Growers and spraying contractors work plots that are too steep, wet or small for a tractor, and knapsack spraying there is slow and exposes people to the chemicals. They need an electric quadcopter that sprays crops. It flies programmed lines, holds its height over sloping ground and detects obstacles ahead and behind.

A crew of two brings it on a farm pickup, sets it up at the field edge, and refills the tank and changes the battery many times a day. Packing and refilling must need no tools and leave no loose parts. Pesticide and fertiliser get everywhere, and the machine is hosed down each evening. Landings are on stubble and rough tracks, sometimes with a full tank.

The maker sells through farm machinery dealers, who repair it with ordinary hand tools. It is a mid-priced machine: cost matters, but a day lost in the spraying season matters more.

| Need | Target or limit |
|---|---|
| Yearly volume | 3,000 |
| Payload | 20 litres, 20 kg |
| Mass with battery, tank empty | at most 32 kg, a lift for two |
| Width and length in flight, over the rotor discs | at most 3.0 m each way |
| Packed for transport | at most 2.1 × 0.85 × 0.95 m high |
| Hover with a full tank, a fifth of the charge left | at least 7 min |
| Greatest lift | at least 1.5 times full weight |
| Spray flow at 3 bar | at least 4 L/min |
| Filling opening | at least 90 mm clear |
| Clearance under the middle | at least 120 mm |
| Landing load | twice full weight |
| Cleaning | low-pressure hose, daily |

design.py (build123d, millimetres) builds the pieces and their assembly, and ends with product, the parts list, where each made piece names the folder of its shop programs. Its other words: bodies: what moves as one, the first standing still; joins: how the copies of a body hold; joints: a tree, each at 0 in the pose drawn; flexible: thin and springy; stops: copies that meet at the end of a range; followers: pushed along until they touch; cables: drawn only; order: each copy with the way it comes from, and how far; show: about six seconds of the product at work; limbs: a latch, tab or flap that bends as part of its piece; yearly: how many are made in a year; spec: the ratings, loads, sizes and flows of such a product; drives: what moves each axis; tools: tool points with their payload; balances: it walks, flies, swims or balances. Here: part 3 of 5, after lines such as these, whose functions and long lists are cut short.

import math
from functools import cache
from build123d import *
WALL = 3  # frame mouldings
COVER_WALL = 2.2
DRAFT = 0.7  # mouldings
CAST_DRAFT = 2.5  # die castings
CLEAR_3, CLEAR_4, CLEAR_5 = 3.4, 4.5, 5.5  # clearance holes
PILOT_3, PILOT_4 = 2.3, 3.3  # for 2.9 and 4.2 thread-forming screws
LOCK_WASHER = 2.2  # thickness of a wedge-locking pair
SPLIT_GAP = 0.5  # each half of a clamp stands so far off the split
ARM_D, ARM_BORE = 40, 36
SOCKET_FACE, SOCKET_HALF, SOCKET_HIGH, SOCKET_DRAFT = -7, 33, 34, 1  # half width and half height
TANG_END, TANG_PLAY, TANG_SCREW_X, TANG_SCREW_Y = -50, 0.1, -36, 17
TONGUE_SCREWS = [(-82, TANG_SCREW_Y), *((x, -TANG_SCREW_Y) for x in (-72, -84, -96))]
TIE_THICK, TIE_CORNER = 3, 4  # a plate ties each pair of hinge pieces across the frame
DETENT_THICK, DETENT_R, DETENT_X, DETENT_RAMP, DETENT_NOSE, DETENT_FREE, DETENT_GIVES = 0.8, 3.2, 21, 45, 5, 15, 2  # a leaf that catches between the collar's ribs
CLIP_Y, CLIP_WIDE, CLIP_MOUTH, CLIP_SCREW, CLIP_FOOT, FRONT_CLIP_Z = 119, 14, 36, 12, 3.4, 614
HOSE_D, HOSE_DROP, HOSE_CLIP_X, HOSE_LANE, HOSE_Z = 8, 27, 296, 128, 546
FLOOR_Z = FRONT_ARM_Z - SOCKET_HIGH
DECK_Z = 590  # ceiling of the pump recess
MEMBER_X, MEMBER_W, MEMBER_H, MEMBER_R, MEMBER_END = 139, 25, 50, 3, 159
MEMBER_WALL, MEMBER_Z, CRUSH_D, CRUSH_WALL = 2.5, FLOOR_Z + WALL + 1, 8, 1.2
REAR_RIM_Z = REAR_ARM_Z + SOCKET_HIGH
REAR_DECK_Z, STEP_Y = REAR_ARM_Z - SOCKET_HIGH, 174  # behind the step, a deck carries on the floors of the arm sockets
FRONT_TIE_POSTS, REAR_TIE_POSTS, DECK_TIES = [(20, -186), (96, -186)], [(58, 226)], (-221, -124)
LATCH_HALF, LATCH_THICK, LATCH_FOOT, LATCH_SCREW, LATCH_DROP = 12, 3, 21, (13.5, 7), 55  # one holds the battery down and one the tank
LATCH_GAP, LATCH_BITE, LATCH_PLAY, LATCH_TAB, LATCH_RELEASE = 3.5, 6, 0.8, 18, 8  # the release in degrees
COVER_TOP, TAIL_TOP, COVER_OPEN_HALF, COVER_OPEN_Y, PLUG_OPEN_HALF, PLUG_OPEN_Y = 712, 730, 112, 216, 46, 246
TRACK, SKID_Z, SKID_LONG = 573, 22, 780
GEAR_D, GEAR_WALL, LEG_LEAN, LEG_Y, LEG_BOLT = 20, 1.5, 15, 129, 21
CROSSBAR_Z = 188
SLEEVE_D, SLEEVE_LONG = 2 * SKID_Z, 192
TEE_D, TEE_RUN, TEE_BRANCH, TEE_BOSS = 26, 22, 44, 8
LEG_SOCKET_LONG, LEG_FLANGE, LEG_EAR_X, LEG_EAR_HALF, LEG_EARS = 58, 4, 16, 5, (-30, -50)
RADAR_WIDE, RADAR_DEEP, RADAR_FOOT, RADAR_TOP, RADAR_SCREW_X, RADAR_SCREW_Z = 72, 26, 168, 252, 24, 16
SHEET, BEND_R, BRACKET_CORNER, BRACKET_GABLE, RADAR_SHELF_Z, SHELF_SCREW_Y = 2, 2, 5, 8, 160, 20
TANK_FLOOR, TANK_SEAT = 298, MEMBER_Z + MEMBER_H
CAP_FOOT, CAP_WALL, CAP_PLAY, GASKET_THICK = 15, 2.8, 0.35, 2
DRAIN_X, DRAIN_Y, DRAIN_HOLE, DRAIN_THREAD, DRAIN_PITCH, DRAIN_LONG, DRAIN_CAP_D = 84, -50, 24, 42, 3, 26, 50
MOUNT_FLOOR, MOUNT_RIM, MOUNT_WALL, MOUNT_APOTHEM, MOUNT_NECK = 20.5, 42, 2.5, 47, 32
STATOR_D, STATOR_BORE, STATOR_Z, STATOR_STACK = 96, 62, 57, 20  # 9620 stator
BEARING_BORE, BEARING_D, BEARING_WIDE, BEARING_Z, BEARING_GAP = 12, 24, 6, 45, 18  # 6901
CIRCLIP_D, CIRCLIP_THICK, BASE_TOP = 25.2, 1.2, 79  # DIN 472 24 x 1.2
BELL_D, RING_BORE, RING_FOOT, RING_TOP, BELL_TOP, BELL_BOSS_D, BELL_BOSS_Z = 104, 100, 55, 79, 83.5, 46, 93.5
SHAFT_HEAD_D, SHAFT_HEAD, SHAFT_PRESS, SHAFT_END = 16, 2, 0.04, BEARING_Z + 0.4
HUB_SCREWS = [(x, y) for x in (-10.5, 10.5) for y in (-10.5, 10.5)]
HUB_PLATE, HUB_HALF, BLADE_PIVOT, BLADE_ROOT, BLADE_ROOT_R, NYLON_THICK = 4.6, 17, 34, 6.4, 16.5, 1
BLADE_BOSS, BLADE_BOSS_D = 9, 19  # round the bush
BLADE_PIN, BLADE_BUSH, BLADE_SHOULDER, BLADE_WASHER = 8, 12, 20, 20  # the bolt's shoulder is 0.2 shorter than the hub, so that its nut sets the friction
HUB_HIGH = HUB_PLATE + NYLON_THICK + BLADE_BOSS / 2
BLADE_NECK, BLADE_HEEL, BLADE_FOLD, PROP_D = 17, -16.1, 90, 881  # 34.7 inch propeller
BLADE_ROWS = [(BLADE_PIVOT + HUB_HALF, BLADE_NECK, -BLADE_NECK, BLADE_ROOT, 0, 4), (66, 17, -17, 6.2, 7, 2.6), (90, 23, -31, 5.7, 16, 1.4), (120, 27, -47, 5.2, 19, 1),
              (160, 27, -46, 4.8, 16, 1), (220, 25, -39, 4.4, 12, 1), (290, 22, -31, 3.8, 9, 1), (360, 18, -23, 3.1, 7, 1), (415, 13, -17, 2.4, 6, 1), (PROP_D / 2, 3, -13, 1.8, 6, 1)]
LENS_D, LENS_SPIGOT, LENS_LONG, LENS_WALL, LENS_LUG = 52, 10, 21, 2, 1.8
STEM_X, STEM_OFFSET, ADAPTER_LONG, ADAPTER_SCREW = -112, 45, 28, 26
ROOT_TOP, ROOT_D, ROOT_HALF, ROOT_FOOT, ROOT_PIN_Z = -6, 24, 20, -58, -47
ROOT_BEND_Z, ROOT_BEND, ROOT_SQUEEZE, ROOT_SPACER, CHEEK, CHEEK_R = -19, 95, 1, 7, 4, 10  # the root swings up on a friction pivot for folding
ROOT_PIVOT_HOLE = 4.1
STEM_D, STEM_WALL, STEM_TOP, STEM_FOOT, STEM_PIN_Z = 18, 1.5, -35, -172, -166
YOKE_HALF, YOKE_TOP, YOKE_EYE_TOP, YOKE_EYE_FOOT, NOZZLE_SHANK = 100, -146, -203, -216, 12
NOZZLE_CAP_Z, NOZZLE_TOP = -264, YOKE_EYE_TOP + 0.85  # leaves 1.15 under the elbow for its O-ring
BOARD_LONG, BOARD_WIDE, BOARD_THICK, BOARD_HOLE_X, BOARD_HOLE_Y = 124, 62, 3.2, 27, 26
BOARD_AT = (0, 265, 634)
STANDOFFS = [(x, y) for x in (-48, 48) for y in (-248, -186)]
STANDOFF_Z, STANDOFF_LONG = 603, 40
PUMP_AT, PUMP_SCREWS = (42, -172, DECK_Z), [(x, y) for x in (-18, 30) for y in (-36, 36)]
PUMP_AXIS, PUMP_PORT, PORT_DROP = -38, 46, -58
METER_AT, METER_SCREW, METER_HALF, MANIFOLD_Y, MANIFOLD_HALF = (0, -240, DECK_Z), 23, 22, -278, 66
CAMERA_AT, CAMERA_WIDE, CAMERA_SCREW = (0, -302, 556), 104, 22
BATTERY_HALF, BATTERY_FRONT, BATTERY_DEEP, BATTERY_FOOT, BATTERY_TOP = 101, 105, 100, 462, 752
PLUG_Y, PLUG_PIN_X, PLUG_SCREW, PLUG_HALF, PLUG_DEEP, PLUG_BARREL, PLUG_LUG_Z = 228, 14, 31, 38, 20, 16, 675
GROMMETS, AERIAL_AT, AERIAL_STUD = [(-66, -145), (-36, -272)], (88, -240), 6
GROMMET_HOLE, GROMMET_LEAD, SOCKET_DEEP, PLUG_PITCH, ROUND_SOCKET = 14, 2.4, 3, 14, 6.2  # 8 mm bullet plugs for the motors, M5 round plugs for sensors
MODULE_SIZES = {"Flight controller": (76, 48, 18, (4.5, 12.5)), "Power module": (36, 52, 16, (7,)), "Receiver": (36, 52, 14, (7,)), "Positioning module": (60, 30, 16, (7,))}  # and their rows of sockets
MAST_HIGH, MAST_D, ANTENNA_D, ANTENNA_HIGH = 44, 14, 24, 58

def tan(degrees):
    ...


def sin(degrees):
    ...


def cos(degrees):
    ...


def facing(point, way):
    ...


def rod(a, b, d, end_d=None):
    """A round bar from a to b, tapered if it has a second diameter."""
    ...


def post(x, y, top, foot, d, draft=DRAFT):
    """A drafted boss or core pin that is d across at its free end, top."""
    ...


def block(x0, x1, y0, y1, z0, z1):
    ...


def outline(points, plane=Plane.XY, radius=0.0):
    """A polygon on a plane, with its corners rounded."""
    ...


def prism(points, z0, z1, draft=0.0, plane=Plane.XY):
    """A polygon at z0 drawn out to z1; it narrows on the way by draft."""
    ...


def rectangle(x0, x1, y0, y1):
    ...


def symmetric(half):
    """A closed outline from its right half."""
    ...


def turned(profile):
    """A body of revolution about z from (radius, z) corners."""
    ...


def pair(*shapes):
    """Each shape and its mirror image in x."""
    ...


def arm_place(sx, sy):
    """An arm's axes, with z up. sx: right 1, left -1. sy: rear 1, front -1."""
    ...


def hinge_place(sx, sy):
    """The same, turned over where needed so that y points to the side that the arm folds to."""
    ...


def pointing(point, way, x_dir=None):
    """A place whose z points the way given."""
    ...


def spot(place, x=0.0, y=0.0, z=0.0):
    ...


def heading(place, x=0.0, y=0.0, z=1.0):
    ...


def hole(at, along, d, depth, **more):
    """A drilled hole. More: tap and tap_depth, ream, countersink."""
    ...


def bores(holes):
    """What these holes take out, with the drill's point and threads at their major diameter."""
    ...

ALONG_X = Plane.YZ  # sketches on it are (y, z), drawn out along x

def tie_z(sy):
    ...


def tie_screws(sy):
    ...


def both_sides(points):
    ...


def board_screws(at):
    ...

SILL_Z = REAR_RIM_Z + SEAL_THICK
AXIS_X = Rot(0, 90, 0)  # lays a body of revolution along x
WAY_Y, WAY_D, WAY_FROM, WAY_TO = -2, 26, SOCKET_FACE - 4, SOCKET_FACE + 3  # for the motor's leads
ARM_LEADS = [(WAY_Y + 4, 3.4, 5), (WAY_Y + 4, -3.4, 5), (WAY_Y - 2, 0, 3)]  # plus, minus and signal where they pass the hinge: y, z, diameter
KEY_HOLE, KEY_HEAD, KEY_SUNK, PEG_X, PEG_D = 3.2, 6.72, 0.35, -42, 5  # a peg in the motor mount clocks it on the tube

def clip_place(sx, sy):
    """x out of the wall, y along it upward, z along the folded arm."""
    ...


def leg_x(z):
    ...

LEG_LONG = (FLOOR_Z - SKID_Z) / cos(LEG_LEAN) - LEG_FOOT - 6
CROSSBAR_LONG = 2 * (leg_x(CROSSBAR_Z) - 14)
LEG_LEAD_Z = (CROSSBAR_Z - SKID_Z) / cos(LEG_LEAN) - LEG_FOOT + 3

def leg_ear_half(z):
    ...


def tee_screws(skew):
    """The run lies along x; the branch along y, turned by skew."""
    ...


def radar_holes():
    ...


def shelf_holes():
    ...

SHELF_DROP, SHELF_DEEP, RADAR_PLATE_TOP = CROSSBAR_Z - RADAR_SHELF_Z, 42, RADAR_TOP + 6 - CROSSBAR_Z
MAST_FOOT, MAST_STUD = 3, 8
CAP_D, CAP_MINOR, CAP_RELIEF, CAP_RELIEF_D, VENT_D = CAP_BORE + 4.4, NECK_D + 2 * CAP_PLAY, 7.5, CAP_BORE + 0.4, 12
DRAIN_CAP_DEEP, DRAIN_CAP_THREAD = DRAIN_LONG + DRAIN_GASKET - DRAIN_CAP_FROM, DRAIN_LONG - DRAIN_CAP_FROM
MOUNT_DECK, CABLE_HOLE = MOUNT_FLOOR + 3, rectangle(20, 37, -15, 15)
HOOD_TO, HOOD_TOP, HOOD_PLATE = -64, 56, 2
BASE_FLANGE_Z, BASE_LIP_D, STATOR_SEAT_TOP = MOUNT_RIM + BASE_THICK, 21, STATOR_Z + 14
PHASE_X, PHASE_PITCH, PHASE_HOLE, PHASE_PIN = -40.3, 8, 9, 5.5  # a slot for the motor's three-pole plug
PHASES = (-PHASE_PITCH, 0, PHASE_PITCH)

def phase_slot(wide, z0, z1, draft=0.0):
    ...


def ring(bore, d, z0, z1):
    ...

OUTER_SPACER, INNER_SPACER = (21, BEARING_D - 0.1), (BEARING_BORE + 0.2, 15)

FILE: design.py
@cache
def make_inner_spacer():
    return ring(*INNER_SPACER, 0, BEARING_GAP)


HUB_BLOCK = BLADE_PIVOT - BLADE_NECK


def hub_pockets():
    """Cored from the side that faces the other half."""
    return [prism(rectangle(-5.5, 5.5, s * 10.8, s * (HUB_HALF - 2.6)), HUB_HIGH, HUB_PLATE, 5) for s in (1, -1)] + [
        prism(rectangle(s * 11, s * (HUB_BLOCK - 2.6), -4.5, 4.5), HUB_HIGH, HUB_PLATE, 5) for s in (1, -1)] + [
        post(x, y, -0.1, HUB_HIGH + 0.1, CLEAR_4, 3) for x, y in HUB_SCREWS] + [post(0, 0, -0.1, HUB_HIGH + 0.1, SHAFT_HEAD_D + 0.2, 3)]


@cache
def hub_casting():
    """z = 0 is its outer face; the two halves meet on their middle blocks."""
    tip = BLADE_PIVOT + 14
    half = [(tip, 6), (tip - 8, 14), (HUB_BLOCK, HUB_HALF)]
    plan = symmetric([*((x, -y) for x, y in half[::-1]), *half])
    with BuildPart() as hub:
        add(prism(plan, HUB_PLATE, 0, 12))
        add(prism(rectangle(-HUB_BLOCK, HUB_BLOCK, -HUB_HALF, HUB_HALF), HUB_PLATE, HUB_HIGH, CAST_DRAFT))
        add(hub_pockets(), mode=Mode.SUBTRACT)
    return hub.part


def hub_holes():
    return [hole((x, 0, 0), (0, 0, 1), BLADE_PIN - 0.2, HUB_PLATE + 4, ream=BLADE_PIN) for x in (-BLADE_PIVOT, BLADE_PIVOT)]


@cache
def make_hub_half():
    with BuildPart() as hub:
        add(hub_casting())
        add(bores(hub_holes()), mode=Mode.SUBTRACT)
    return hub.part


def aerofoil(station, share, face):
    """A point at that share of the chord: on the back (1), the face (-1) or the camber line (0)."""
    radius, lead, trail, thick, pitch, land = station
    y = lead + (trail - lead) * share
    bulge = 2.6 * math.sqrt(share) * (1 - share) * (thick - land) / 2
    camber = 0.12 * (lead - trail) * share * (1 - share) * min(pitch / 6, 1)
    return Vector(radius - BLADE_PIVOT, y, y * tan(pitch) + camber + face * (land / 2 + bulge))


def blade_section(station):
    """A cambered aerofoil with a small land on each edge, sheared to its pitch angle."""
    top, bottom = ([aerofoil(station, s, face) for s in (0, 0.04, 0.14, 0.33, 0.55, 0.78, 1)] for face in (1, -1))
    return Wire([Edge.make_spline(top), Edge.make_line(top[-1], bottom[-1]), Edge.make_spline(bottom[::-1]), Edge.make_line(bottom[0], top[0])])


@cache
def make_blade_ccw():
    """Along x from its pivot, with the leading edge toward +y."""
    with BuildPart() as root:
        add(post(0, 0, BLADE_ROOT / 2, 0, 2 * BLADE_ROOT_R - 0.3, 2))
        add(post(0, 0, BLADE_BOSS / 2, 0, BLADE_BOSS_D, 2))
        add(prism([(0, 1 - BLADE_ROOT_R), (HUB_HALF + 1, -BLADE_NECK - 0.2), (HUB_HALF + 1, BLADE_NECK + 0.2), (0, BLADE_ROOT_R - 1)], 0, BLADE_ROOT / 2 + 0.01, 2) & block(0, 30, -20, 20, 0, BLADE_ROOT / 2))
        split(bisect_by=facing((BLADE_HEEL, 0, 0), (-1, 0, tan(DRAFT))), keep=Keep.BOTTOM)  # flat for the gate
        mirror(about=Plane.XY)
    with BuildPart() as blade:
        add(Solid.make_loft([blade_section(row) for row in BLADE_ROWS]))
        add(root.part)
        add(post(0, 0, -9, 9, BLADE_BUSH - 0.08, 0), mode=Mode.SUBTRACT)
    return blade.part


@cache
def make_blade_cw():
    with BuildPart() as blade:
        add(make_blade_ccw().mirror(Plane.XZ))
    return blade.part


def lens_hollow():
    return rod((0, 0, -LENS_SPIGOT), (0, 0, LENS_LONG - LENS_WALL), ARM_D - 2 * LENS_WALL, ARM_D - 2 * LENS_WALL - 0.8)


@cache
def make_lamp_lens():
    """Its spigot lies in the motor clamp, in line with the tube; two lugs catch behind the mount's last rib."""
    r = LENS_D / 2
    with BuildPart() as lens:
        add(turned([(0, -LENS_SPIGOT), (ARM_D / 2 - 0.1, -LENS_SPIGOT), (ARM_D / 2, 0), (r, 0), (r, 2), (ARM_D / 2 + 0.4, 2.5), (ARM_D / 2, LENS_LONG - 2), (ARM_D / 2 - 2, LENS_LONG), (0, LENS_LONG)]))
        with PolarLocations(0, 8):
            add(prism(rectangle(ARM_D / 2 - 1, r - 0.5, -1.1, 1.1), 2, LENS_LONG - 3, 1))
        add(prism([(r - 4, -10), (r + 10, -6), (r + 10, 6), (r - 4, 10)], 0, 2, 1))  # finger tab
        with PolarLocations(0, 2, 135, 180):
            add(prism(rectangle(ARM_D / 2 - 1, ARM_D / 2 + 2.5, -3, 3), LENS_LUG - LENS_SPIGOT, -LENS_SPIGOT, 1))
        add(lens_hollow(), mode=Mode.SUBTRACT)
    return lens.part


# ---------------------------------------------------------------- nozzle carriers
def adapter_shell(ear):
    """A half ring round the tube, which lies along x."""
    half = ADAPTER_LONG / 2
    with BuildPart() as shell:
        add(rod((-half - 1, 0, 0), (half + 1, 0, 0), ARM_D + 6))
        add(prism(rectangle(-half, half, -40, 40), SPLIT_GAP, 30, 1), mode=Mode.INTERSECT)
        add([post(x, y, ear, SPLIT_GAP, 8, 1) for x, y in adapter_screws()])
    return shell.part


def adapter_screws():
    return [(x, y) for x in (-8, 8) for y in (-ADAPTER_SCREW, ADAPTER_SCREW)]


def tube_seat():
    return rod((-30, 0, 0), (30, 0, 0), ARM_D)


@cache
def make_adapter_cap():
    with BuildPart() as cap:
        add(adapter_shell(4))
        add([tube_seat(), *(post(x, y, 0, 5, CLEAR_3, 0) + post(x, y, 4, 30, 6, 1) for x, y in adapter_screws())], mode=Mode.SUBTRACT)
    return cap.part


ADAPTER_PAD, CHEEK_DRAFT = ROOT_HALF + CHEEK, 0.5


def adapter_pockets():
    return [prism(rectangle(-10, 10, ADAPTER_SCREW + 6, STEM_OFFSET + 9), SPLIT_GAP, -ROOT_TOP - 3, 2)] + [post(x, y, 0, 12, PILOT_3, 0) for x, y in adapter_screws()]


@cache
def adapter_moulding():
    """The lower half, drawn upside down. The nozzle's root swings between two cheeks, with its heel on the pad."""
    half, pivot = ADAPTER_LONG / 2, -ROOT_BEND_Z
    grow = (pivot + ROOT_TOP) * tan(CHEEK_DRAFT)
    with BuildPart() as cheek:
        add([rod((0, STEM_OFFSET, pivot), (40, STEM_OFFSET, pivot), 2 * CHEEK_R), prism(rectangle(0, 40, STEM_OFFSET - CHEEK_R, STEM_OFFSET + CHEEK_R), pivot, 2, -2)])
        add(prism(rectangle(ROOT_HALF - grow, ADAPTER_PAD + grow, 0, 90), -ROOT_TOP, 40, CHEEK_DRAFT), mode=Mode.INTERSECT)
    with BuildPart() as adapter:
        add(adapter_shell(9))
        add(prism(symmetric([(half - 1, ARM_D / 2), (half - 1, ADAPTER_SCREW + 3), (ADAPTER_PAD + 0.5, STEM_OFFSET - 12), (ADAPTER_PAD + 0.5, STEM_OFFSET + 12)]), SPLIT_GAP, -ROOT_TOP, 1))
        add(pair(cheek.part))
        add([tube_seat(), *adapter_pockets()], mode=Mode.SUBTRACT)
    return adapter.part


def adapter_holes():
    return [hole((-ADAPTER_PAD - 1, STEM_OFFSET, -ROOT_BEND_Z), (1, 0, 0), ROOT_PIVOT_HOLE, 2 * ADAPTER_PAD + 4)]


@cache
def make_nozzle_adapter():
    with BuildPart() as adapter:
        add(adapter_moulding())
        add(bores(adapter_holes()), mode=Mode.SUBTRACT)
    return adapter.part


def root_bore():
    return rod((0, 0, STEM_TOP), (0, 0, ROOT_FOOT - 1), STEM_D - 0.4)


@cache
def make_nozzle_root():
    """The cheeks squeeze its head; the head's square heel is a detent that keeps it plumb."""
    half, r = ROOT_HALF + ROOT_SQUEEZE, ROOT_D / 2
    with BuildPart() as root:
        with BuildSketch(ALONG_X):
            with Locations((0, ROOT_BEND_Z)):
                Circle(r)
                Rectangle(r - 2, ROOT_TOP - ROOT_BEND_Z, align=Align.MIN)
        extrude(amount=half, both=True)
        add(rod((0, 0, ROOT_BEND_Z), (0, 0, ROOT_FOOT), ROOT_D - 0.1))
        add([root_bore(), *(rod((-30, 0, z), (30, 0, z), d) for z, d in ((ROOT_BEND_Z, ROOT_SPACER), (ROOT_PIN_Z, 3)))], mode=Mode.SUBTRACT)
    return root.part


def yoke_holes():
    return [hole((0, -STEM_D / 2 - 5, STEM_PIN_Z), (0, 1, 0), CLEAR_3, STEM_D + 12)]


def stem_holes():
    """It is cross-bolted at both ends."""
    return [*yoke_holes(), hole((-STEM_D / 2 - 1, 0, ROOT_PIN_Z), (1, 0, 0), CLEAR_3, STEM_D + 4)]


@cache
def make_nozzle_stem():
    with BuildPart() as stem:
        add(ring(STEM_D - 2 * STEM_WALL, STEM_D, STEM_FOOT, STEM_TOP))
        add(bores(stem_holes()), mode=Mode.SUBTRACT)
    return stem.part


YOKE_HUB_D, YOKE_ARM_WIDE, YOKE_ARM_HIGH, YOKE_FOOT = STEM_D + 6, 15, 14, STEM_FOOT - 3
YOKE_BACK = [(0, YOKE_FOOT + YOKE_ARM_HIGH), (30, YOKE_FOOT + 11), (66, YOKE_EYE_TOP + 20), (YOKE_HALF - 9, YOKE_EYE_TOP + 1), (YOKE_HALF + 60, YOKE_EYE_TOP + 1)]
YOKE_BELLY = [(0, YOKE_FOOT - 2), (15, YOKE_FOOT - 2), (30, YOKE_FOOT - 3.5), (66, YOKE_EYE_TOP + 6), (YOKE_HALF - 11, YOKE_EYE_FOOT), (YOKE_HALF + 60, YOKE_EYE_FOOT)]


def under_line(line, drop=0.0):
    """All below a line of the yoke's side view, lowered by drop."""
    return prism(symmetric([*((x, z - drop) for x, z in line), (line[-1][0], -300)]), -50, 50, plane=Plane.XZ)


def yoke_channels():
    """The arms are open below."""
    wide = YOKE_ARM_WIDE / 2 - 2.3
    return pair(prism(rectangle(YOKE_HUB_D / 2 + 0.5, YOKE_HALF - 9.8, -wide, wide), YOKE_EYE_FOOT - 5, YOKE_TOP, DRAFT) & under_line(YOKE_BACK, 2.8))


@cache
def yoke_moulding():
    with BuildPart() as yoke:
        add(prism(rectangle(-YOKE_HALF, YOKE_HALF, -YOKE_ARM_WIDE / 2, YOKE_ARM_WIDE / 2), YOKE_EYE_FOOT, YOKE_TOP, DRAFT))
        add(under_line(YOKE_BACK), mode=Mode.INTERSECT)
        add([under_line(YOKE_BELLY), *yoke_channels()], mode=Mode.SUBTRACT)
        add(post(0, 0, YOKE_TOP, YOKE_FOOT - 2, YOKE_HUB_D))
        add(prism(rectangle(-4.5, 4.5, -YOKE_HUB_D / 2 - 1, YOKE_HUB_D / 2 + 1), YOKE_FOOT - 2, STEM_PIN_Z + 6, 0.5))  # seats of the cross bolt
        add(pair(post(YOKE_HALF, 0, YOKE_EYE_TOP + 2, YOKE_EYE_FOOT, NOZZLE_SHANK + 7)))
        add([post(0, 0, STEM_FOOT, YOKE_TOP + 1, STEM_D + 0.1, 0.5), *pair(post(YOKE_HALF, 0, YOKE_EYE_FOOT - 1, YOKE_EYE_TOP + 3, NOZZLE_SHANK + 0.2, 0.5))], mode=Mode.SUBTRACT)
    return yoke.part


@cache
def make_yoke():
    with BuildPart() as yoke:
        add(yoke_moulding())
        add(bores(yoke_holes()), mode=Mode.SUBTRACT)
    return yoke.part


# ---------------------------------------------------------------- standard parts
def socket_cut(across, top, deep):
    return prism([(across / 2 / cos(30) * cos(a), across / 2 / cos(30) * sin(a)) for a in range(0, 360, 60)], top + 1, top - deep)


@cache
def cap_screw(d, long):  # ISO 4762
    head = {3: 5.5, 4: 7, 5: 8.5, 6: 10}[d] / 2
    with BuildPart() as screw:
        add(turned([(0, -long), (0.38 * d, -long), (d / 2, 0.12 * d - long), (d / 2, 0), (head, 0), (head, 0.9 * d), (0.9 * head, d), (0, d)]))
        add(socket_cut({3: 2.5, 4: 3, 5: 4, 6: 5}[d], d, 0.55 * d), mode=Mode.SUBTRACT)
    return screw.part


@cache
def button_screw(d, long):  # ISO 7380
    head, high = {3: 5.7, 4: 7.6, 5: 9.5, 6: 10.5}[d] / 2, 0.55 * d
    with BuildPart() as screw:
        add(turned([(0, -long), (0.38 * d, -long), (d / 2, 0.12 * d - long), (d / 2, 0), (head, 0), (head, 0.15 * high), (0.9 * head, 0.4 * high), (0.45 * head, high), (0, high)]))
        add(socket_cut({3: 2, 4: 2.5, 5: 3, 6: 4}[d], high, 0.6 * high), mode=Mode.SUBTRACT)
    return screw.part


@cache
def countersunk_screw(long):  # ISO 10642 M3
    with BuildPart() as screw:
        add(turned([(0, -long), (1.14, -long), (1.5, 0.36 - long), (1.5, 1.5 - KEY_HEAD / 2), (KEY_HEAD / 2, 0), (0, 0)]))
        add(socket_cut(2, 0, 1.1), mode=Mode.SUBTRACT)
    return screw.part


SHOULDER_THREAD = 9


@cache
def shoulder_screw(d, long, thread_d):
    """With a low head and a ground shoulder."""
    r, end, head = d / 2 - 0.01, -long - SHOULDER_THREAD, d / 2 + 2.5
    with BuildPart() as screw:
        add(turned([(0, end), (0.38 * thread_d, end), (thread_d / 2, end + 0.6), (thread_d / 2, -long), (r - 0.3, -long), (r, 0.3 - long), (r, 0), (head, 0), (head, 2.6), (head - 0.5, 3.1), (0, 3.1)]))
        add(socket_cut(d / 2, 3.1, 2.5), mode=Mode.SUBTRACT)
    return screw.part


@cache
def tapping_screw(d, long):
    head, high = 0.95 * d, 0.83 * d
    with BuildPart() as screw:
        add(turned([(0, -long), (0.1 * d, -long), (d / 2, 0.8 * d - long), (d / 2, 0), (head, 0), (head, 0.58 * high), (0.65 * head, high), (0, high)]))
        add([block(-0.45 * d, 0.45 * d, -0.1 * d, 0.1 * d, high / 2, high), block(-0.1 * d, 0.1 * d, -0.45 * d, 0.45 * d, high / 2, high)], mode=Mode.SUBTRACT)
    return screw.part


@cache
def locknut(d):  # ISO 10511
    across, body, high = {3: (5.5, 2.4, 4), 4: (7, 3.2, 5), 5: (8, 4.7, 6.2), 6: (10, 5.2, 7)}[d]
    with BuildPart() as nut:
        with BuildSketch():
            RegularPolygon(across / 2, 6, major_radius=False)
        extrude(amount=body)
        add(rod((0, 0, body), (0, 0, high), 0.94 * across, 0.8 * across))
        add(rod((0, 0, 0), (0, 0, high), d), mode=Mode.SUBTRACT)
    return nut.part


washer = cache(ring)


@cache
def make_standoff():
    with BuildPart() as standoff:
        with BuildSketch():
            RegularPolygon(2.75, 6, major_radius=False)
        extrude(amount=STANDOFF_LONG)
        add(rod((0, 0, 0), (0, 0, -6), 3))
        add(rod((0, 0, STANDOFF_LONG - 8), (0, 0, STANDOFF_LONG), 3), mode=Mode.SUBTRACT)
    return standoff.part


@cache
def make_o_ring():
    return Solid.make_torus(4.75, 0.75)

@cache
def make_grommet():
    """Seals round two 3 mm leads."""
    r = GROMMET_HOLE / 2
    with BuildPart() as grommet:
        add(turned([(0, -2), (r + 2, -2), (r + 2, 0), (r, 0), (r, WALL), (r + 0.8, WALL), (r, WALL + 2), (0, WALL + 2)]))
        add([post(0, y, -3, 6, 3, 0) for y in (-GROMMET_LEAD, GROMMET_LEAD)], mode=Mode.SUBTRACT)
    return grommet.part


@cache
def make_hinge_grommet():
    """Shuts the hinge's cable way and grips the leads; its flange is inside, against their pull."""
    r = WAY_D / 2
    with BuildPart() as grommet:
        add(Pos(0, WAY_Y, 0) * AXIS_X * turned([(0, WAY_FROM - 2), (r + 2, WAY_FROM - 2), (r + 2, WAY_FROM), (r + 0.3, WAY_FROM), (r + 0.7, WAY_TO - 1), (r - 1, WAY_TO), (0, WAY_TO)]))
        add([rod((WAY_FROM - 3, y, z), (WAY_TO + 1, y, z), d) for y, z, d in ARM_LEADS], mode=Mode.SUBTRACT)
    return grommet.part


@cache
def make_phase_grommet():
    with BuildPart() as grommet:
        add([phase_slot(PHASE_HOLE + 3, MOUNT_RIM - 1.5, MOUNT_RIM), phase_slot(PHASE_HOLE, MOUNT_RIM, BASE_FLANGE_Z), phase_slot(PHASE_HOLE + 1.8, BASE_FLANGE_Z, BASE_FLANGE_Z + 1.5)])
        add(phase_slot(PHASE_HOLE - 2, MOUNT_RIM - 2, BASE_FLANGE_Z + 2), mode=Mode.SUBTRACT)
    return grommet.part


@cache
def make_member_bush():
    """Lines the sawn end of a side member, which lies at y = 0 and opens toward +y."""
    with BuildPart() as bush:
        for inset, long, mode in ((0, -1, Mode.ADD), (MEMBER_WALL - 0.03, 4, Mode.ADD), (MEMBER_WALL + 0.8, 5, Mode.SUBTRACT)):
            with BuildSketch(Plane.XZ):
                with Locations((0, MEMBER_H / 2)):
                    RectangleRounded(MEMBER_W - 2 * inset, MEMBER_H - 2 * inset, MEMBER_R - min(inset, MEMBER_WALL))
            extrude(amount=long, both=mode is Mode.SUBTRACT, mode=mode)
    return bush.part


@cache
def make_circlip():  # DIN 472
    with BuildPart() as clip:
        add(ring(21.4, CIRCLIP_D - 0.05, 0, CIRCLIP_THICK))
        add(block(0, 20, -2.5, 2.5, -1, 2), mode=Mode.SUBTRACT)
    return clip.part


def case(long, wide, high, radius=4, edge=1.5):
    """A module's box, standing on z = 0."""
    with BuildPart() as box:
        with BuildSketch():
            RectangleRounded(long, wide, radius)
        extrude(amount=high)
        chamfer(edges().group_by(Axis.Z)[-1], edge)
    return box.part


# ---------------------------------------------------------------- bought units
STATOR_POLES, MAGNET_POLES = 36, 42


@cache
def make_stator():
    top = STATOR_Z + STATOR_STACK
    with BuildPart() as stator:
        with BuildSketch(Plane.XY.offset(STATOR_Z)):
            Circle(STATOR_D / 2)
            Circle(STATOR_BORE / 2, mode=Mode.SUBTRACT)
            with PolarLocations(STATOR_D / 2, STATOR_POLES):
                Rectangle(3, 2, mode=Mode.SUBTRACT)
        extrude(amount=STATOR_STACK)
        add([turned([(35, z), (45.5, z), (44, z + h), (36.5, z + h)]) for z, h in ((STATOR_Z, -2.5), (top, 2.5))])  # end windings
    return stator.part


@cache
def make_magnet_ring():
    with BuildPart() as rotor:
        add(ring(RING_BORE, BELL_D, RING_FOOT, RING_TOP))
        with BuildSketch(Plane.XY.offset(STATOR_Z - 0.2)):
            Circle(RING_BORE / 2 + 0.5)
            Circle(STATOR_D / 2 + 0.5, mode=Mode.SUBTRACT)
            with PolarLocations(STATOR_D / 2, MAGNET_POLES):
                Rectangle(4, 1.2, mode=Mode.SUBTRACT)
        extrude(amount=STATOR_STACK)
    return rotor.part


CONTROLLER_FROM, CONTROLLER_TO, CONTROLLER_HALF, CONTROLLER_TOP = -89, 36, 17.5, 36
CONTROLLER_SOCKET_X, CONTROLLER_SOCKETS = 30, [(3.6, 6.2), (-3.6, 6.2), (-10.5, 4), (10.5, 4)]  # plus, minus, signal and lamp: y, diameter


@cache
def make_motor_controller():
    with BuildPart() as controller:
        add(Pos((CONTROLLER_FROM + CONTROLLER_TO) / 2, 0, MOUNT_DECK) * case(CONTROLLER_TO - CONTROLLER_FROM, 2 * CONTROLLER_HALF, CONTROLLER_TOP - MOUNT_DECK))
        add([post(-80, y, HOOD_TOP - 4, CONTROLLER_TOP - 2, 15, 0) for y in (-8, 8)])  # capacitors, under the hood
        add([post(PHASE_X, y, CONTROLLER_TOP - 10, CONTROLLER_TOP + 1, PHASE_PIN + 0.05, 0) for y in PHASES], mode=Mode.SUBTRACT)
        add([post(CONTROLLER_SOCKET_X, y, MOUNT_DECK + SOCKET_DEEP, MOUNT_DECK - 1, d, 0) for y, d in CONTROLLER_SOCKETS], mode=Mode.SUBTRACT)
    return controller.part


PHASE_PLUG_TOP = BASE_FLANGE_Z + 3


@cache
def make_phase_plug():
    """Floats in its grommet, and enters the controller as the motor is set on the mount."""
    r, tip = PHASE_PIN / 2, CONTROLLER_TOP - 9
    with BuildPart() as plug:
        add([phase_slot(PHASE_HOLE + 2, CONTROLLER_TOP + 0.5, MOUNT_RIM - 1.5), phase_slot(PHASE_HOLE - 2, MOUNT_RIM - 1.5, PHASE_PLUG_TOP), phase_slot(PHASE_HOLE - 0.8, PHASE_PLUG_TOP - 1.5, PHASE_PLUG_TOP)])
        with Locations(*((PHASE_X, y) for y in PHASES)):
            add(turned([(0, tip), (r - 1, tip), (r, tip + 1.5), (r, CONTROLLER_TOP + 1), (0, CONTROLLER_TOP + 1)]))
    return plug.part


@cache
def make_lamp_module():
    with BuildPart() as lamp:
        add(rod((0, 0, 0), (0, 0, 3), 35.6))
        with PolarLocations(9, 3):
            add(Pos(0, 0, 3) * case(5, 5, 2, 0.5, 0.5))
    return lamp.part


@cache
def make_collet():
    """The release ring of a push fitting; it stands out of the port at z = 0."""
    return turned([(4.1, -4), (5, -4), (5, 1), (6.5, 1), (6.5, 4), (4.1, 4)])


PASSAGE = 5


def with_ports(solids, ports, ways):
    """A push fitting: each port is a place whose z points out of its mouth; ways: the ends of each passage."""
    with BuildPart() as fitting:
        add(solids)
        add([p * rod((0, 0, -8), (0, 0, 1), HOSE_D + 0.2) + p * rod((0, 0, -4), (0, 0, 1), 9.95) for p in ports], mode=Mode.SUBTRACT)
        for k, (a, b) in enumerate(ways):
            add(rod(a, b, PASSAGE if k else PASSAGE + 0.5), mode=Mode.SUBTRACT)
    return fitting.part


YOKE_SEAT = YOKE_HUB_D / 2 + 1 - (STEM_PIN_Z - YOKE_FOOT + 2) * tan(0.5)
TEE_Y, TEE_Z, TEE_EYE = -YOKE_HUB_D / 2 - 8, STEM_PIN_Z + 10.5, 3.5
TEE_PORTS = [pointing((17, TEE_Y, TEE_Z), (1, 0, 0)), pointing((-17, TEE_Y, TEE_Z), (-1, 0, 0)), pointing((0, TEE_Y, TEE_Z + 17), (0, 0, 1))]
ELBOW_Z = YOKE_EYE_TOP + 11
ELBOW_PORT = pointing((-11, 0, ELBOW_Z + 6), (-cos(35), 0, sin(35)))


@cache
def make_push_tee():
    eye = rod((0, -YOKE_SEAT - 0.05, STEM_PIN_Z), (0, -YOKE_SEAT - TEE_EYE, STEM_PIN_Z), 9) + block(-3, 3, -YOKE_SEAT - 1, -YOKE_SEAT - TEE_EYE, STEM_PIN_Z, TEE_Z)
    eye -= rod((0, 0, STEM_PIN_Z), (0, -30, STEM_PIN_Z), CLEAR_3)
    return with_ports([rod((-17, TEE_Y, TEE_Z), (17, TEE_Y, TEE_Z), 13.4), rod((0, TEE_Y, TEE_Z), (0, TEE_Y, TEE_Z + 17), 13), eye], TEE_PORTS,
                      [(TEE_PORTS[0].position, TEE_PORTS[1].position), (TEE_PORTS[2].position, (0, TEE_Y, TEE_Z))])


@cache
def make_push_elbow():
    top = YOKE_EYE_TOP + 2
    return with_ports([turned([(0, top - 8), (4, top - 8), (4, top), (7.5, top), (7.5, ELBOW_Z), (4, ELBOW_Z + 4), (0, ELBOW_Z + 4)]), ELBOW_PORT * rod((0, 0, -13), (0, 0, 0), 12.6)], [ELBOW_PORT],
                      [((0, 0, top - 8), (0, 0, ELBOW_Z + 0.5)), (ELBOW_PORT.position, spot(ELBOW_PORT, z=-13.5))])


@cache
def make_nozzle_body():
    """With its anti-drip valve toward +x."""
    top, valve = NOZZLE_TOP, NOZZLE_CAP_Z + 22
    with BuildPart() as body:
        add(turned([(4, top), (NOZZLE_SHANK / 2, top), (NOZZLE_SHANK / 2, YOKE_EYE_FOOT), (10, YOKE_EYE_FOOT), (10, YOKE_EYE_FOOT - 5), (8.5, YOKE_EYE_FOOT - 6), (8.5, NOZZLE_CAP_Z + 4), (10.5, NOZZLE_CAP_Z + 3), (10.5, NOZZLE_CAP_Z),
                    (8, NOZZLE_CAP_Z), (8, NOZZLE_CAP_Z - 10), (2.5, NOZZLE_CAP_Z - 10), (2.5, top - 10), (4, top - 10)]))
        add(Pos(0, 0, valve) * AXIS_X * turned([(0, 4), (7, 4), (7, 10), (12, 13), (15.5, 15), (15.5, 28), (11, 31), (9.5, 39), (6, 42), (0, 42)]))
        add([Pos(0, 0, valve) * Rot(a, 0, 0) * block(16, 27, -1.5, 1.5, 14, 17) for a in range(0, 360, 60)])
    return body.part


@cache
def make_nozzle_cap():
    z = NOZZLE_CAP_Z
    with BuildPart() as cap:
        add(turned([(8, z), (14.5, z), (14.5, z - 17), (9, z - 21), (8, z - 26), (4, z - 28), (0.6, z - 28), (2.5, z - 10), (8, z - 10)]))
        add([block(s * 11, s * 18, -2, 2, z - 1, z - 16) for s in (1, -1)])
        add(block(-0.6, 0.6, -8, 8, z - 26.5, z - 29), mode=Mode.SUBTRACT)
    return cap.part


def round_socket(at, way):
    return pointing(at, way) * rod((0, 0, -SOCKET_DEEP), (0, 0, 1), ROUND_SOCKET)


PUMP_SOCKETS, METER_SOCKET = [Vector(-PUMP_AT[0] - 24, y, PUMP_AXIS) for y in (7, -7)], Vector(-8, 0, -24)


@cache
def make_pump():
    """Hangs from z = 0; the head lies at the middle of the frame."""
    head = -PUMP_AT[0]
    with BuildPart() as pump:
        add(Pos(6, 0, -3) * case(64, 86, 3, 6, 0.5))
        add(block(-20, 30, -14, 14, -3, PUMP_AXIS))
        add(rod((head + 20, 0, PUMP_AXIS), (36, 0, PUMP_AXIS), 56))
        add(Pos(head + 22, 0, PUMP_AXIS) * Rot(0, -90, 0) * case(60, 60, 46, 12, 4))
        add(rod((head, -PUMP_PORT, PORT_DROP), (head, PUMP_PORT + 10, PORT_DROP), 17))
        add(rod((head, PUMP_PORT + 2, PORT_DROP), (head, PUMP_PORT + 2, PORT_DROP - 20), 15))
        add([rod((10, 0, PUMP_AXIS), (37, 0, PUMP_AXIS), 8.1), rod((head, -PUMP_PORT - 1, PORT_DROP), (head, 12 - PUMP_PORT, PORT_DROP), 10)], mode=Mode.SUBTRACT)
        add(rod((head, -PUMP_PORT, PORT_DROP), (head, PUMP_PORT + 6, PORT_DROP), 8) + rod((head, PUMP_PORT + 2, PORT_DROP), (head, PUMP_PORT + 2, PORT_DROP - 20), 7.5), mode=Mode.SUBTRACT)  # valves
        add([*(post(x, y, -4, 1, CLEAR_4, 0) for x, y in PUMP_SCREWS), *(round_socket(p, (-1, 0, 0)) for p in PUMP_SOCKETS)], mode=Mode.SUBTRACT)
    return pump.part


@cache
def make_pump_rotor():
    with BuildPart() as rotor:
        add(Pos(0, 0, PUMP_AXIS) * AXIS_X * turned([(0, 10.2), (4, 10.2), (4, 36.3), (25, 36.3), (25, 59), (22, 62), (0, 62)]))
    return rotor.part


@cache
def make_flow_meter():
    with BuildPart() as meter:
        add(Pos(0, 0, -3) * case(2 * METER_SCREW + 10, 12, 3, 4, 0.5))
        add(block(-8, 8, -5, 5, -3, PORT_DROP + 12))
        add(Pos(0, 0, PORT_DROP - 12) * case(34, 34, 28, 16, 3))
        add([rod((0, -METER_HALF, PORT_DROP), (0, METER_HALF, PORT_DROP), 17), rod((0, -METER_HALF - 10, PORT_DROP), (0, METER_HALF + 10, PORT_DROP), 10.05)])
        add([rod((0, -METER_HALF - 10, PORT_DROP), (0, METER_HALF + 10, PORT_DROP), 7), *(post(x, 0, -4, 1, CLEAR_3, 0) for x in (-METER_SCREW, METER_SCREW)), round_socket(METER_SOCKET, (-1, 0, 0))], mode=Mode.SUBTRACT)
    return meter.part


MANIFOLD_PORTS = [pointing((s * MANIFOLD_HALF, y, 0), (s, 0, 0)) for s in (1, -1) for y in (-7, 7)]


@cache
def make_manifold():
    inlet = METER_AT[1] - METER_HALF - MANIFOLD_Y
    body = rod((16 - MANIFOLD_HALF, 0, 0), (MANIFOLD_HALF - 16, 0, 0), 15) + rod((0, 0, 0), (0, inlet, 0), 16) - rod((0, inlet - 11, 0), (0, inlet + 1, 0), 10)
    return with_ports([body, *(p * rod((0, 0, -22), (0, 0, 0), 14.6) for p in MANIFOLD_PORTS)], MANIFOLD_PORTS,
                      [((20 - MANIFOLD_HALF, 0, 0), (MANIFOLD_HALF - 20, 0, 0)), ((0, 0, 0), (0, inlet, 0)), *((p.position, (p.position.X * 0.7, p.position.Y * 0.4, 0)) for p in MANIFOLD_PORTS)])


OUTLET_PORT, OUTLET_TURN = (-30, 0, DRAIN_CAP_DEEP + 11), 49


@cache
def make_tank_outlet():
    """Screws onto a drain neck as the cap does. Its strainer stands in the neck, and its elbow swivels and has a self-sealing hose coupling."""
    r, deep, port = DRAIN_CAP_D / 2, DRAIN_CAP_DEEP, OUTLET_PORT[2]
    with BuildPart() as outlet:
        add(turned([(0, -24), (7, -24), (8, deep), (DRAIN_THREAD / 2 - 1.7, deep), (DRAIN_THREAD / 2 - 1.7, DRAIN_CAP_THREAD), (DRAIN_THREAD / 2, DRAIN_CAP_THREAD), (DRAIN_THREAD / 2, 0),
                    (r, 0), (r, deep + 1), (r - 2, deep + 3), (9, deep + 3), (9, port + 6), (6, port + 9), (0, port + 9)]))
        add(rod((0, 0, port), OUTLET_PORT, 15))
        with PolarLocations(0, 12):
            add(block(r - 1, r + 1.2, -1.5, 1.5, 0, deep))
        add([rod((0, 0, -21), (0, 0, port + 5.5), 11), rod((0, 0, port), OUTLET_PORT, 9)], mode=Mode.SUBTRACT)
        with PolarLocations(0, 6, 15):
            add(block(3, 9, -1.5, 1.5, -20, deep - 2), mode=Mode.SUBTRACT)  # windows of the screen
    return outlet.part


@cache
def make_vent():
    return turned([(0, -CAP_WALL - 3), (VENT_D / 2, -CAP_WALL - 3), (VENT_D / 2 + 0.6, -CAP_WALL), (VENT_D / 2, -CAP_WALL), (VENT_D / 2, 0), (10.5, 0), (10.5, 3), (14, 3), (14, 5), (11, 6.5), (0, 6.5)])


BATTERY_SHOULDER, PLUG_SEAT_Z, PLUG_TOP, PLUG_PIN, PLUG_PIN_LONG = SILL_Z + COVER_WALL, tie_z(1) + TIE_THICK, 708, 8, 22


@cache
def make_battery():
    y, wide = BATTERY_FRONT + BATTERY_DEEP / 2, 2 * BATTERY_HALF
    r, tip, back, ledge = PLUG_PIN / 2, PLUG_TOP - PLUG_PIN_LONG, BATTERY_FRONT + BATTERY_DEEP, REAR_DECK_Z - LATCH_DROP - LATCH_PLAY
    with BuildPart() as battery:
        add(Pos(0, y, BATTERY_SHOULDER) * Rot(180, 0, 0) * case(wide, BATTERY_DEEP, BATTERY_SHOULDER - BATTERY_FOOT, 10, 6))
        add(Pos(0, y, BATTERY_SHOULDER) * case(wide + 16, BATTERY_DEEP, BATTERY_TOP - 6 - BATTERY_SHOULDER, 10, 5))
        add(block(-PLUG_OPEN_HALF + 4, PLUG_OPEN_HALF - 4, BATTERY_FRONT + BATTERY_DEEP - 5, PLUG_Y + 14, PLUG_TOP, BATTERY_TOP - 16))  # plug head
        with Locations(*both_sides([(PLUG_PIN_X, PLUG_Y)])):
            add(turned([(0, tip), (r - 1.5, tip), (r, tip + 3), (r, PLUG_TOP), (0, PLUG_TOP)]))
        add(block(-LATCH_HALF - 3, LATCH_HALF + 3, back - LATCH_BITE - 0.5, back + 1, ledge, ledge + 18), mode=Mode.SUBTRACT)  # for the latch
        add(Pos(0, y, BATTERY_TOP - 24) * case(140, 60, 20, 8, 0.5), mode=Mode.SUBTRACT)
        add(Pos(0, y, BATTERY_TOP - 9) * case(176, 22, 9, 8, 2.5))  # handle
        add(pair(block(BATTERY_HALF + 6, BATTERY_HALF + 10, y - 22, y + 22, 716, 730)), mode=Mode.SUBTRACT)  # windows of the charge lamps
    return battery.part


@cache
def make_battery_socket():
    """Stands on the rear tie plate. The seal lies on its flange, and its contacts float 1 mm in their closed barrels."""
    top, r = PLUG_TOP - PLUG_SEAT_Z - 0.5, PLUG_PIN / 2 + 0.05
    with BuildPart() as socket:
        add([case(2 * PLUG_HALF + 8, PLUG_DEEP + 8, REAR_RIM_Z - PLUG_SEAT_Z, 10, 0.3), case(2 * PLUG_HALF, PLUG_DEEP, top, 6)])
        with Locations(*both_sides([(PLUG_PIN_X, 0)])):
            add(rod((0, 0, PLUG_LUG_Z - PLUG_SEAT_Z), (0, 0, 1), PLUG_BARREL))
            add(turned([(0, top - PLUG_PIN_LONG - 1), (r, top - PLUG_PIN_LONG - 1), (r, top - 2), (r + 1.5, top), (0, top)]), mode=Mode.SUBTRACT)
        add(pair(post(PLUG_SCREW, 0, -1, 10, 4, 0)), mode=Mode.SUBTRACT)
    return socket.part


CAMERA_LAMPS, CAMERA_FACE, CAMERA_SOCKET = (-35, 35), -17, Vector(-36, 13, 0)


@cache
def make_camera():
    with BuildPart() as camera:
        add(Pos(0, 13, 0) * Rot(90, 0, 0) * case(CAMERA_WIDE, 34, 13 - CAMERA_FACE, 11, 2.5))
        add(rod((0, CAMERA_FACE, 0), (0, CAMERA_FACE - 2, 0), 20))
        add([rod((x, CAMERA_FACE - 3, 0), (x, CAMERA_FACE + 2, 0), 16) for x in (0, *CAMERA_LAMPS)], mode=Mode.SUBTRACT)
        add([*pair(rod((CAMERA_WIDE / 2 - 8, 0, 0), (CAMERA_WIDE / 2, 0, 0), 3)), round_socket(CAMERA_SOCKET, (0, 1, 0))], mode=Mode.SUBTRACT)
    return camera.part


@cache
def make_camera_glass():
    return turned([(0, 0), (8, 0), (8, 2), (5, 3.5), (0, 4)])


GROUND_RADAR_HIGH, RADAR_LINK_Y = 15, -14


def radar_case(long, wide, high, radius, edge):
    """With the seam of its lid, and a screw sunk in each corner."""
    with BuildPart() as box:
        add(case(long, wide, high, radius, edge))
        with BuildSketch(Plane.XY.offset(high - edge - 3)):
            Rectangle(long + 1, wide + 1)
            RectangleRounded(long - 1.2, wide - 1.2, radius - 0.6, mode=Mode.SUBTRACT)
        extrude(amount=0.8, mode=Mode.SUBTRACT)
        with GridLocations(long - 2 * edge - 7, wide - 2 * edge - 7, 2, 2):
            add([turned([(0, high - 0.6), (1.6, high - 0.6), (2.4, high - 2), (3, high - 2), (3, high + 1), (0, high + 1)]), socket_cut(1.5, high, 1.6)], mode=Mode.SUBTRACT)
    return box.part


@cache
def make_obstacle_radar():
    """Its back lies at y = 0, and it looks toward -y; z = 0 is the crossbar's axis."""
    with BuildPart() as radar:
        add(Pos(0, 0, (RADAR_TOP + RADAR_FOOT) / 2 - CROSSBAR_Z) * Rot(90, 0, 0) * radar_case(RADAR_WIDE, RADAR_TOP - RADAR_FOOT, RADAR_DEEP, 8, 4))
        add([*(rod((x, 0, z), (x, -10, z), 3) for x, z in radar_holes()), round_socket((0, 0, 0), (0, 1, 0)), round_socket((0, RADAR_LINK_Y, RADAR_FOOT - CROSSBAR_Z), (0, 0, -1))], mode=Mode.SUBTRACT)
    return radar.part


@cache
def make_ground_radar():
    with BuildPart() as radar:
        add(Pos(0, 6, 0) * Rot(180, 0, 0) * radar_case(80, 76, GROUND_RADAR_HIGH, 6, 3))
        add([*(post(x, y, -8, 0, 3, 0) for x, y in shelf_holes()), round_socket((0, RADAR_LINK_Y - SHEET, 0), (0, 0, 1))], mode=Mode.SUBTRACT)
    return radar.part


@cache
def make_antenna():
    r = ANTENNA_D / 2
    return turned([(0, -10), (MAST_STUD / 2, -10), (MAST_STUD / 2, 0), (r, 0), (r + 2.5, 3), (r + 2.5, 14), (r, 17), (r - 0.5, ANTENNA_HIGH - 2), (r - 2.5, ANTENNA_HIGH), (0, ANTENNA_HIGH)])


@cache
def make_link_antenna():
    """Hangs from z = 0, with its stud up through the deck."""
    return turned([(0, 9), (AERIAL_STUD / 2, 9), (AERIAL_STUD / 2, 0), (6, 0), (6, -8), (4.5, -10), (4, -34), (2.5, -36), (0, -36)])


def module(name, columns, *more_sockets):
    """An avionics box with rows of keyed sockets in its back."""
    long, wide, high, rows = MODULE_SIZES[name]
    with BuildPart() as unit:
        add(case(long, wide, high))
        with Locations(*((0, wide / 2, z) for z in rows)):
            with GridLocations(11, 1, columns, 1):
                Box(8, 2 * SOCKET_DEEP, 5, mode=Mode.SUBTRACT)
        for socket in more_sockets:
            add(socket, mode=Mode.SUBTRACT)
    return unit.part


@cache
def make_flight_controller():
    return module("Flight controller", 6)


@cache
def make_power_module():
    return module("Power module", 2)


RADIO_SOCKETS = [Vector(-MODULE_SIZES["Receiver"][0] / 2, y, 7) for y in (-6, -16)]


@cache
def make_receiver():
    return module("Receiver", 2, *(round_socket(p, (-1, 0, 0)) for p in RADIO_SOCKETS))


@cache
def make_positioning_module():
    return module("Positioning module", 1, *pair(rod((30 - SOCKET_DEEP, 0, 7), (31, 0, 7), 6)))


@cache
def make_thin_nut():  # ISO 4035 M6 x 0.75
    with BuildPart() as nut:
        with BuildSketch():
            RegularPolygon(5, 6, major_radius=False)
            Circle(AERIAL_STUD / 2, mode=Mode.SUBTRACT)
        extrude(amount=3)
    return nut.part


@cache
def make_satellite_antenna():
    return turned([(0, 0), (31, 0), (31, 8), (27, 13), (16, 16), (0, 16)])


# ---------------------------------------------------------------- avionics plates and distribution board
PLATE_PLAN = symmetric([(64, -292), (102, -262), (102, -176)])
TRAY_PLAN = symmetric([(56, -256), (56, -178)])
PLATE_CORNER, PLATE_Z = 6, STANDOFF_Z + STANDOFF_LONG
TRAY_Z = PLATE_Z + SHEET + STANDOFF_LONG


def avionics_sheet(plan):
    with BuildPart() as plate:
        with BuildSketch():
            add(outline(plan, radius=PLATE_CORNER))
            with Locations(*STANDOFFS):
                Circle(CLEAR_3 / 2, mode=Mode.SUBTRACT)
        extrude(amount=SHEET)
    return plate.part


@cache
def make_avionics_plate():
    return avionics_sheet(PLATE_PLAN)


@cache
def make_antenna_tray():
    return avionics_sheet(TRAY_PLAN)


BOARD_CORNER, BOARD_HOLE = 3, 3.2
TERMINAL_Y, OUTLET_X, OUTLET_Y, MOTOR_PLUG_Y = 10, 25, -11, 14.5  # battery terminals, outlets for pump and avionics, and two motor plugs on each side


@cache
def make_distribution_board():
    with BuildPart() as board:
        with BuildSketch():
            RectangleRounded(BOARD_LONG, BOARD_WIDE, BOARD_CORNER)
            with Locations(*board_screws((0, 0))):
                Circle(BOARD_HOLE / 2, mode=Mode.SUBTRACT)
        extrude(amount=BOARD_THICK)
    return board.part


# ---------------------------------------------------------------- where each copy goes, in the order of assembly
places, bodies = {}, {"frame": []}
joins, joints, stops, drives, limbs, followers, cables, order = ([] for _ in range(8))
UP, DOWN, FORE, AFT = Vector(0, 0, 1), Vector(0, 0, -1), Vector(0, -1, 0), Vector(0, 1, 0)
FLIP = Rot(180, 0, 0)
PARKED = 75  # the propellers are turned so far, nearly along their arms, for folding
ARMS = {"front right": (1, -1), "front left": (-1, -1), "rear right": (1, 1), "rear left": (-1, 1)}


def numbers(vector):
    return [round(v, 4) for v in Vector(vector)]


def copy_of(piece, place, body):
    places.setdefault(piece, []).append(place)
    name = f"{piece}-{len(places[piece])}"
    bodies.setdefault(body, []).append(name)
    return name


def step(names, way=None, travel=40, steps=order):
    steps.append({"put": list(names), **({"from": numbers(way), "travel": travel} if way is not None else {})})


def fit(piece, place, way=None, travel=40, body="frame", steps=order):
    """One copy, or one at each of several places, put on from the way given."""
    names = [copy_of(piece, p, body) for p in (place if isinstance(place, list) else [place])]
    step(names, way, travel, steps)
    return names if isinstance(place, list) else names[0]


def fasten(piece, spots, travel=30, body="frame", steps=order):
    """Screws, nuts or washers that go in along their own axis."""
    return fit(piece, spots, heading(spots[0]), travel, body, steps)


def fasten_locked(piece, lock_washer, spots, travel=15, body="frame", steps=order):
    """Short screws in metal, each on a wedge-locking washer."""
    fasten(lock_washer, spots, travel, body, steps)
    fasten(piece, [p * Pos(0, 0, LOCK_WASHER) for p in spots], travel, body, steps)


def group(name):
    order.append({"group": name, "steps": []})
    return order[-1]["steps"]


def join(kind, first, *others):
    joins.extend([first, other, kind] for other in others)


def joint(name, kind, on, moves, at, axis, **more):
    joints.append({"name": name, "type": kind, "on": on, "moves": moves, "at": numbers(at), "axis": numbers(axis), **more})


def limb(name, copy, box, at, axis, degrees, pushed_by=None):
    """A jaw, hook or leaf that bends as part of its piece."""
    limbs.append({"name": name, "of": copy, "box": [numbers(corner) for corner in box], "at": numbers(at), "axis": numbers(axis), "range": [0, degrees]})
    if pushed_by:
        followers.append({"joint": name, "between": [name, pushed_by], "toward": -1})


def collets(fitting, place, ports, body, steps):
    for port in ports:
        join("press", fitting, fit("Collet", place * port, heading(place * port), 8, body, steps))


# Frames with their arm clips, side members and leg sockets
frames, clips = {}, {}
for sy, end in ((-1, "Front"), (1, "Rear")):
    steps = group(f"{end} frame")
    frames[sy] = fit(f"{end} frame", Pos(), steps=steps)
    for sx in (1, -1):
        place = clip_place(sx, sy)
        clips[sx, -sy] = fit(f"{end} clip", place, heading(place, 1, 0, 0), 20, steps=steps)
        fasten("Button screw M4", [place * pointing((CLIP_FOOT - 0.1, 0, z), (1, 0, 0)) for z in (-CLIP_SCREW, CLIP_SCREW)], 15, steps=steps)
        fasten("Clip nut", [place * pointing((-WALL, 0, z), (-1, 0, 0), (0, 1, 0)) for z in (-CLIP_SCREW, CLIP_SCREW)], 8, steps=steps)
step(["@Front frame"])
members = []
for s in (1, -1):
    place, steps = Pos(s * MEMBER_X, 0, MEMBER_Z), group(f"member {s}")
    members.append(fit("Side member", place, steps=steps))
    for end in (place, place * Rot(0, 0, 180)):
        join("press", members[-1], fit("Member bush", end * Pos(0, MEMBER_END, 0), heading(end, 0, 1, 0), 10, steps=steps))
    step([f"@member {s}"], AFT, 70)
step(["@Rear frame"], AFT, 70)
join("press", members[1], *fasten("Cable bush", [Pos(-MEMBER_X, s * LEG_Y, MEMBER_Z - 1.5) * FLIP for s in (1, -1)], 12))
leg_sockets = {}
for sx, sy in ARMS.values():
    place = Pos(sx * leg_x(FLOOR_Z), sy * LEG_Y, FLOOR_Z) * Rot(0, 0, 0 if sx > 0 else 180) * Rot(0, -LEG_LEAN, 0)
    leg_sockets[sx, sy] = fit("Leg socket", place, DOWN, 20), place
leg_bolts = [(sx * MEMBER_X, sy * LEG_Y + y) for sx, sy in ARMS.values() for y in (-LEG_BOLT, LEG_BOLT)]
fit("Crush tube", [Pos(x, y, MEMBER_Z) for x, y in leg_bolts], DOWN, 65)
fasten("Large washer", [Pos(x, y, FLOOR_Z - LEG_FLANGE) * FLIP for x, y in leg_bolts], 10)
fasten("Frame bolt", [Pos(x, y, FLOOR_Z - LEG_FLANGE - 1.2) * FLIP for x, y in leg_bolts], 75)
fasten("Frame washer", [Pos(x, y, TANK_SEAT) for x, y in leg_bolts], 15)
fasten("Frame nut", [Pos(x, y, TANK_SEAT + 1) for x, y in leg_bolts], 15)

# Hinge pieces, the board under the rear tie plate, and the tie plates
hinges, detents = {}, {}
for name, (sx, sy) in ARMS.items():
    A, H, steps = arm_place(sx, sy), hinge_place(sx, sy), group(f"{name} hinge")
    hinges[name] = fit("Hinge piece", H, steps=steps)
    join("press", hinges[name], fit("Hinge grommet", H, heading(H, -1, 0, 0), 100, steps=steps))
    step([f"@{name} hinge"], heading(H, 1, 0, 0), 105)
    detents[name] = fit("Detent spring", A * Pos(0, 0, -SOCKET_HIGH), DOWN, 15)
    fasten("Button screw M4", [A * Pos(TANG_SCREW_X, y, -SOCKET_HIGH - DETENT_THICK) * FLIP for y in (-TANG_SCREW_Y, TANG_SCREW_Y)], 15)
    fasten("Button screw M4", [A * Pos(x, -sx * sy * y, -SOCKET_HIGH) * FLIP for x, y in TONGUE_SCREWS], 15)
fit("Distribution board", Pos(BOARD_AT), UP, 80)
fasten("Short tapping screw", [Pos(x, y, BOARD_AT[2] + BOARD_THICK) for x, y in board_screws(BOARD_AT)], 15)
steps = group("rear tie")
fit("Rear tie plate", Pos(0, 0, tie_z(1)), steps=steps)
fit("Battery socket", Pos(0, PLUG_Y, PLUG_SEAT_Z), UP, 20, steps=steps)
fasten_locked("Socket screw", "Lock washer M4", [Pos(x, PLUG_Y, tie_z(1)) * FLIP for x in (-PLUG_SCREW, PLUG_SCREW)], steps=steps)
step(["@rear tie"], UP, 30)
fit("Front tie plate", Pos(0, 0, tie_z(-1)), UP, 90)
for sy, posts in ((-1, FRONT_TIE_POSTS), (1, REAR_TIE_POSTS)):
    fasten_locked("Socket screw", "Lock washer M4", [Pos(x, y, tie_z(sy) + TIE_THICK) for x, y in tie_screws(sy)])
    fasten("Short tapping screw", [Pos(x, y, tie_z(sy) + TIE_THICK) for x, y in both_sides(posts)], 15)

# Landing gear
legs = {}
for (sx, sy), (socket, axis) in leg_sockets.items():
    foot = axis * Pos(0, 0, -6 - LEG_LONG)
    legs[sx, sy] = fit("Leg", foot, -heading(axis), 60)
    join("clamp", socket, legs[sx, sy])
    if sx < 0:
        join("press", legs[sx, sy], *fasten("Cable bush", [foot * pointing((-GEAR_D / 2 - SHEET, 0, LEG_LEAD_Z), (-1, 0, 0))], 10))
    fasten("Leg screw", [axis * pointing((LEG_EAR_X, -leg_ear_half(z), z), FORE) for z in LEG_EARS], 20)
    fasten("Small locknut", [axis * pointing((LEG_EAR_X, leg_ear_half(z), z), AFT, (0, 0, 1)) for z in LEG_EARS], 10)
crossbars = {}
for sy in (-1, 1):
    crossbars[sy] = fit("Crossbar", pointing((-CROSSBAR_LONG / 2, sy * LEG_Y, CROSSBAR_Z), (1, 0, 0), AFT * -sy), AFT * sy, 30)
    for sx in (1, -1):
        # The tee's run points down the leg, and its branch inward along the crossbar
        place = pointing((sx * leg_x(CROSSBAR_Z), sy * LEG_Y, CROSSBAR_Z), (0, sx, 0), (sx * sin(LEG_LEAN), 0, -cos(LEG_LEAN)))
        halves = [fit("Cross tee", place, heading(place), 20), fit("Cross tee cap", place * Rot(0, 180, 0), -heading(place), 20)]
        fasten("Tee screw", [place * Pos(p.X, p.Y, -TEE_BOSS / 2) * FLIP for p in tee_screws(LEG_LEAN)], 20)
        for half in halves:
            join("clamp", half, legs[sx, sy], crossbars[sy])
for sx in (1, -1):
    up_leg = Vector(-sx * sin(LEG_LEAN), 0, cos(LEG_LEAN))
    skid = fit("Skid", pointing((sx * TRACK / 2, -SKID_LONG / 2, SKID_Z), AFT), -up_leg, 20)
    for sy in (-1, 1):
        place = pointing((sx * TRACK / 2, sy * LEG_Y, SKID_Z), AFT.cross(up_leg), AFT)
        sides = [place, place * Rot(0, 180, 0)]
        for half in [fit("Skid tee half", p, heading(p), 20) for p in sides]:
            join("clamp", half, legs[sx, sy], skid)
        for p in sides:
            fasten("Tee screw", [p * Pos(s.X, s.Y, TEE_BOSS / 2) for s in tee_screws(0)[1::2]], 20)
        join("press", skid, fit("Foot sleeve", pointing((sx * TRACK / 2, sy * (SKID_LONG / 2 - SLEEVE_LONG), SKID_Z), AFT * sy), AFT * sy, SLEEVE_LONG + 5))

# Radars
for sy in (-1, 1):
    place = Pos(0, sy * (LEG_Y + GEAR_D / 2), CROSSBAR_Z) * Rot(0, 0, 0 if sy < 0 else 180)
    steps = group(f"radar {sy}")
    join("clamp", fit("Radar bracket", place, steps=steps), crossbars[sy])
    if sy < 0:
        fit("Ground radar", place * Pos(0, 0, -SHELF_DROP), DOWN, 20, steps=steps)
        fasten("Small button screw", [place * Pos(x, y, SHEET - SHELF_DROP) for x, y in shelf_holes()], 12, steps=steps)
    step([f"@radar {sy}"], AFT * sy, 60)
    join("press", crossbars[sy], *fasten("Cable bush", [place * pointing((0, -SHEET, 0), FORE)], 10))
    fit("Obstacle radar", place * Pos(0, -SHEET, 0), AFT * sy, 20)
    for saddle in fit("Radar saddle", [place * pointing((x, GEAR_D / 2, 0), AFT, (1, 0, 0)) for x in (-RADAR_SCREW_X, RADAR_SCREW_X)], AFT * -sy, 40):
        join("clamp", saddle, crossbars[sy])
    screws = [copy_of("Clamp screw M3", place * pointing((x, 4 + 2 * SPLIT_GAP, z), AFT), "frame") for x, z in radar_holes()]
    order.append({"put": screws, "path": [numbers(AFT * -sy * 70), [0, 0, -150]]})

# Avionics
aerials = [Pos(x, y, DECK_Z) for x, y in both_sides([AERIAL_AT])]
fit("Link antenna", aerials, DOWN, 15)
fasten("Antenna nut", [p * Pos(0, 0, WALL) for p in aerials], 10)
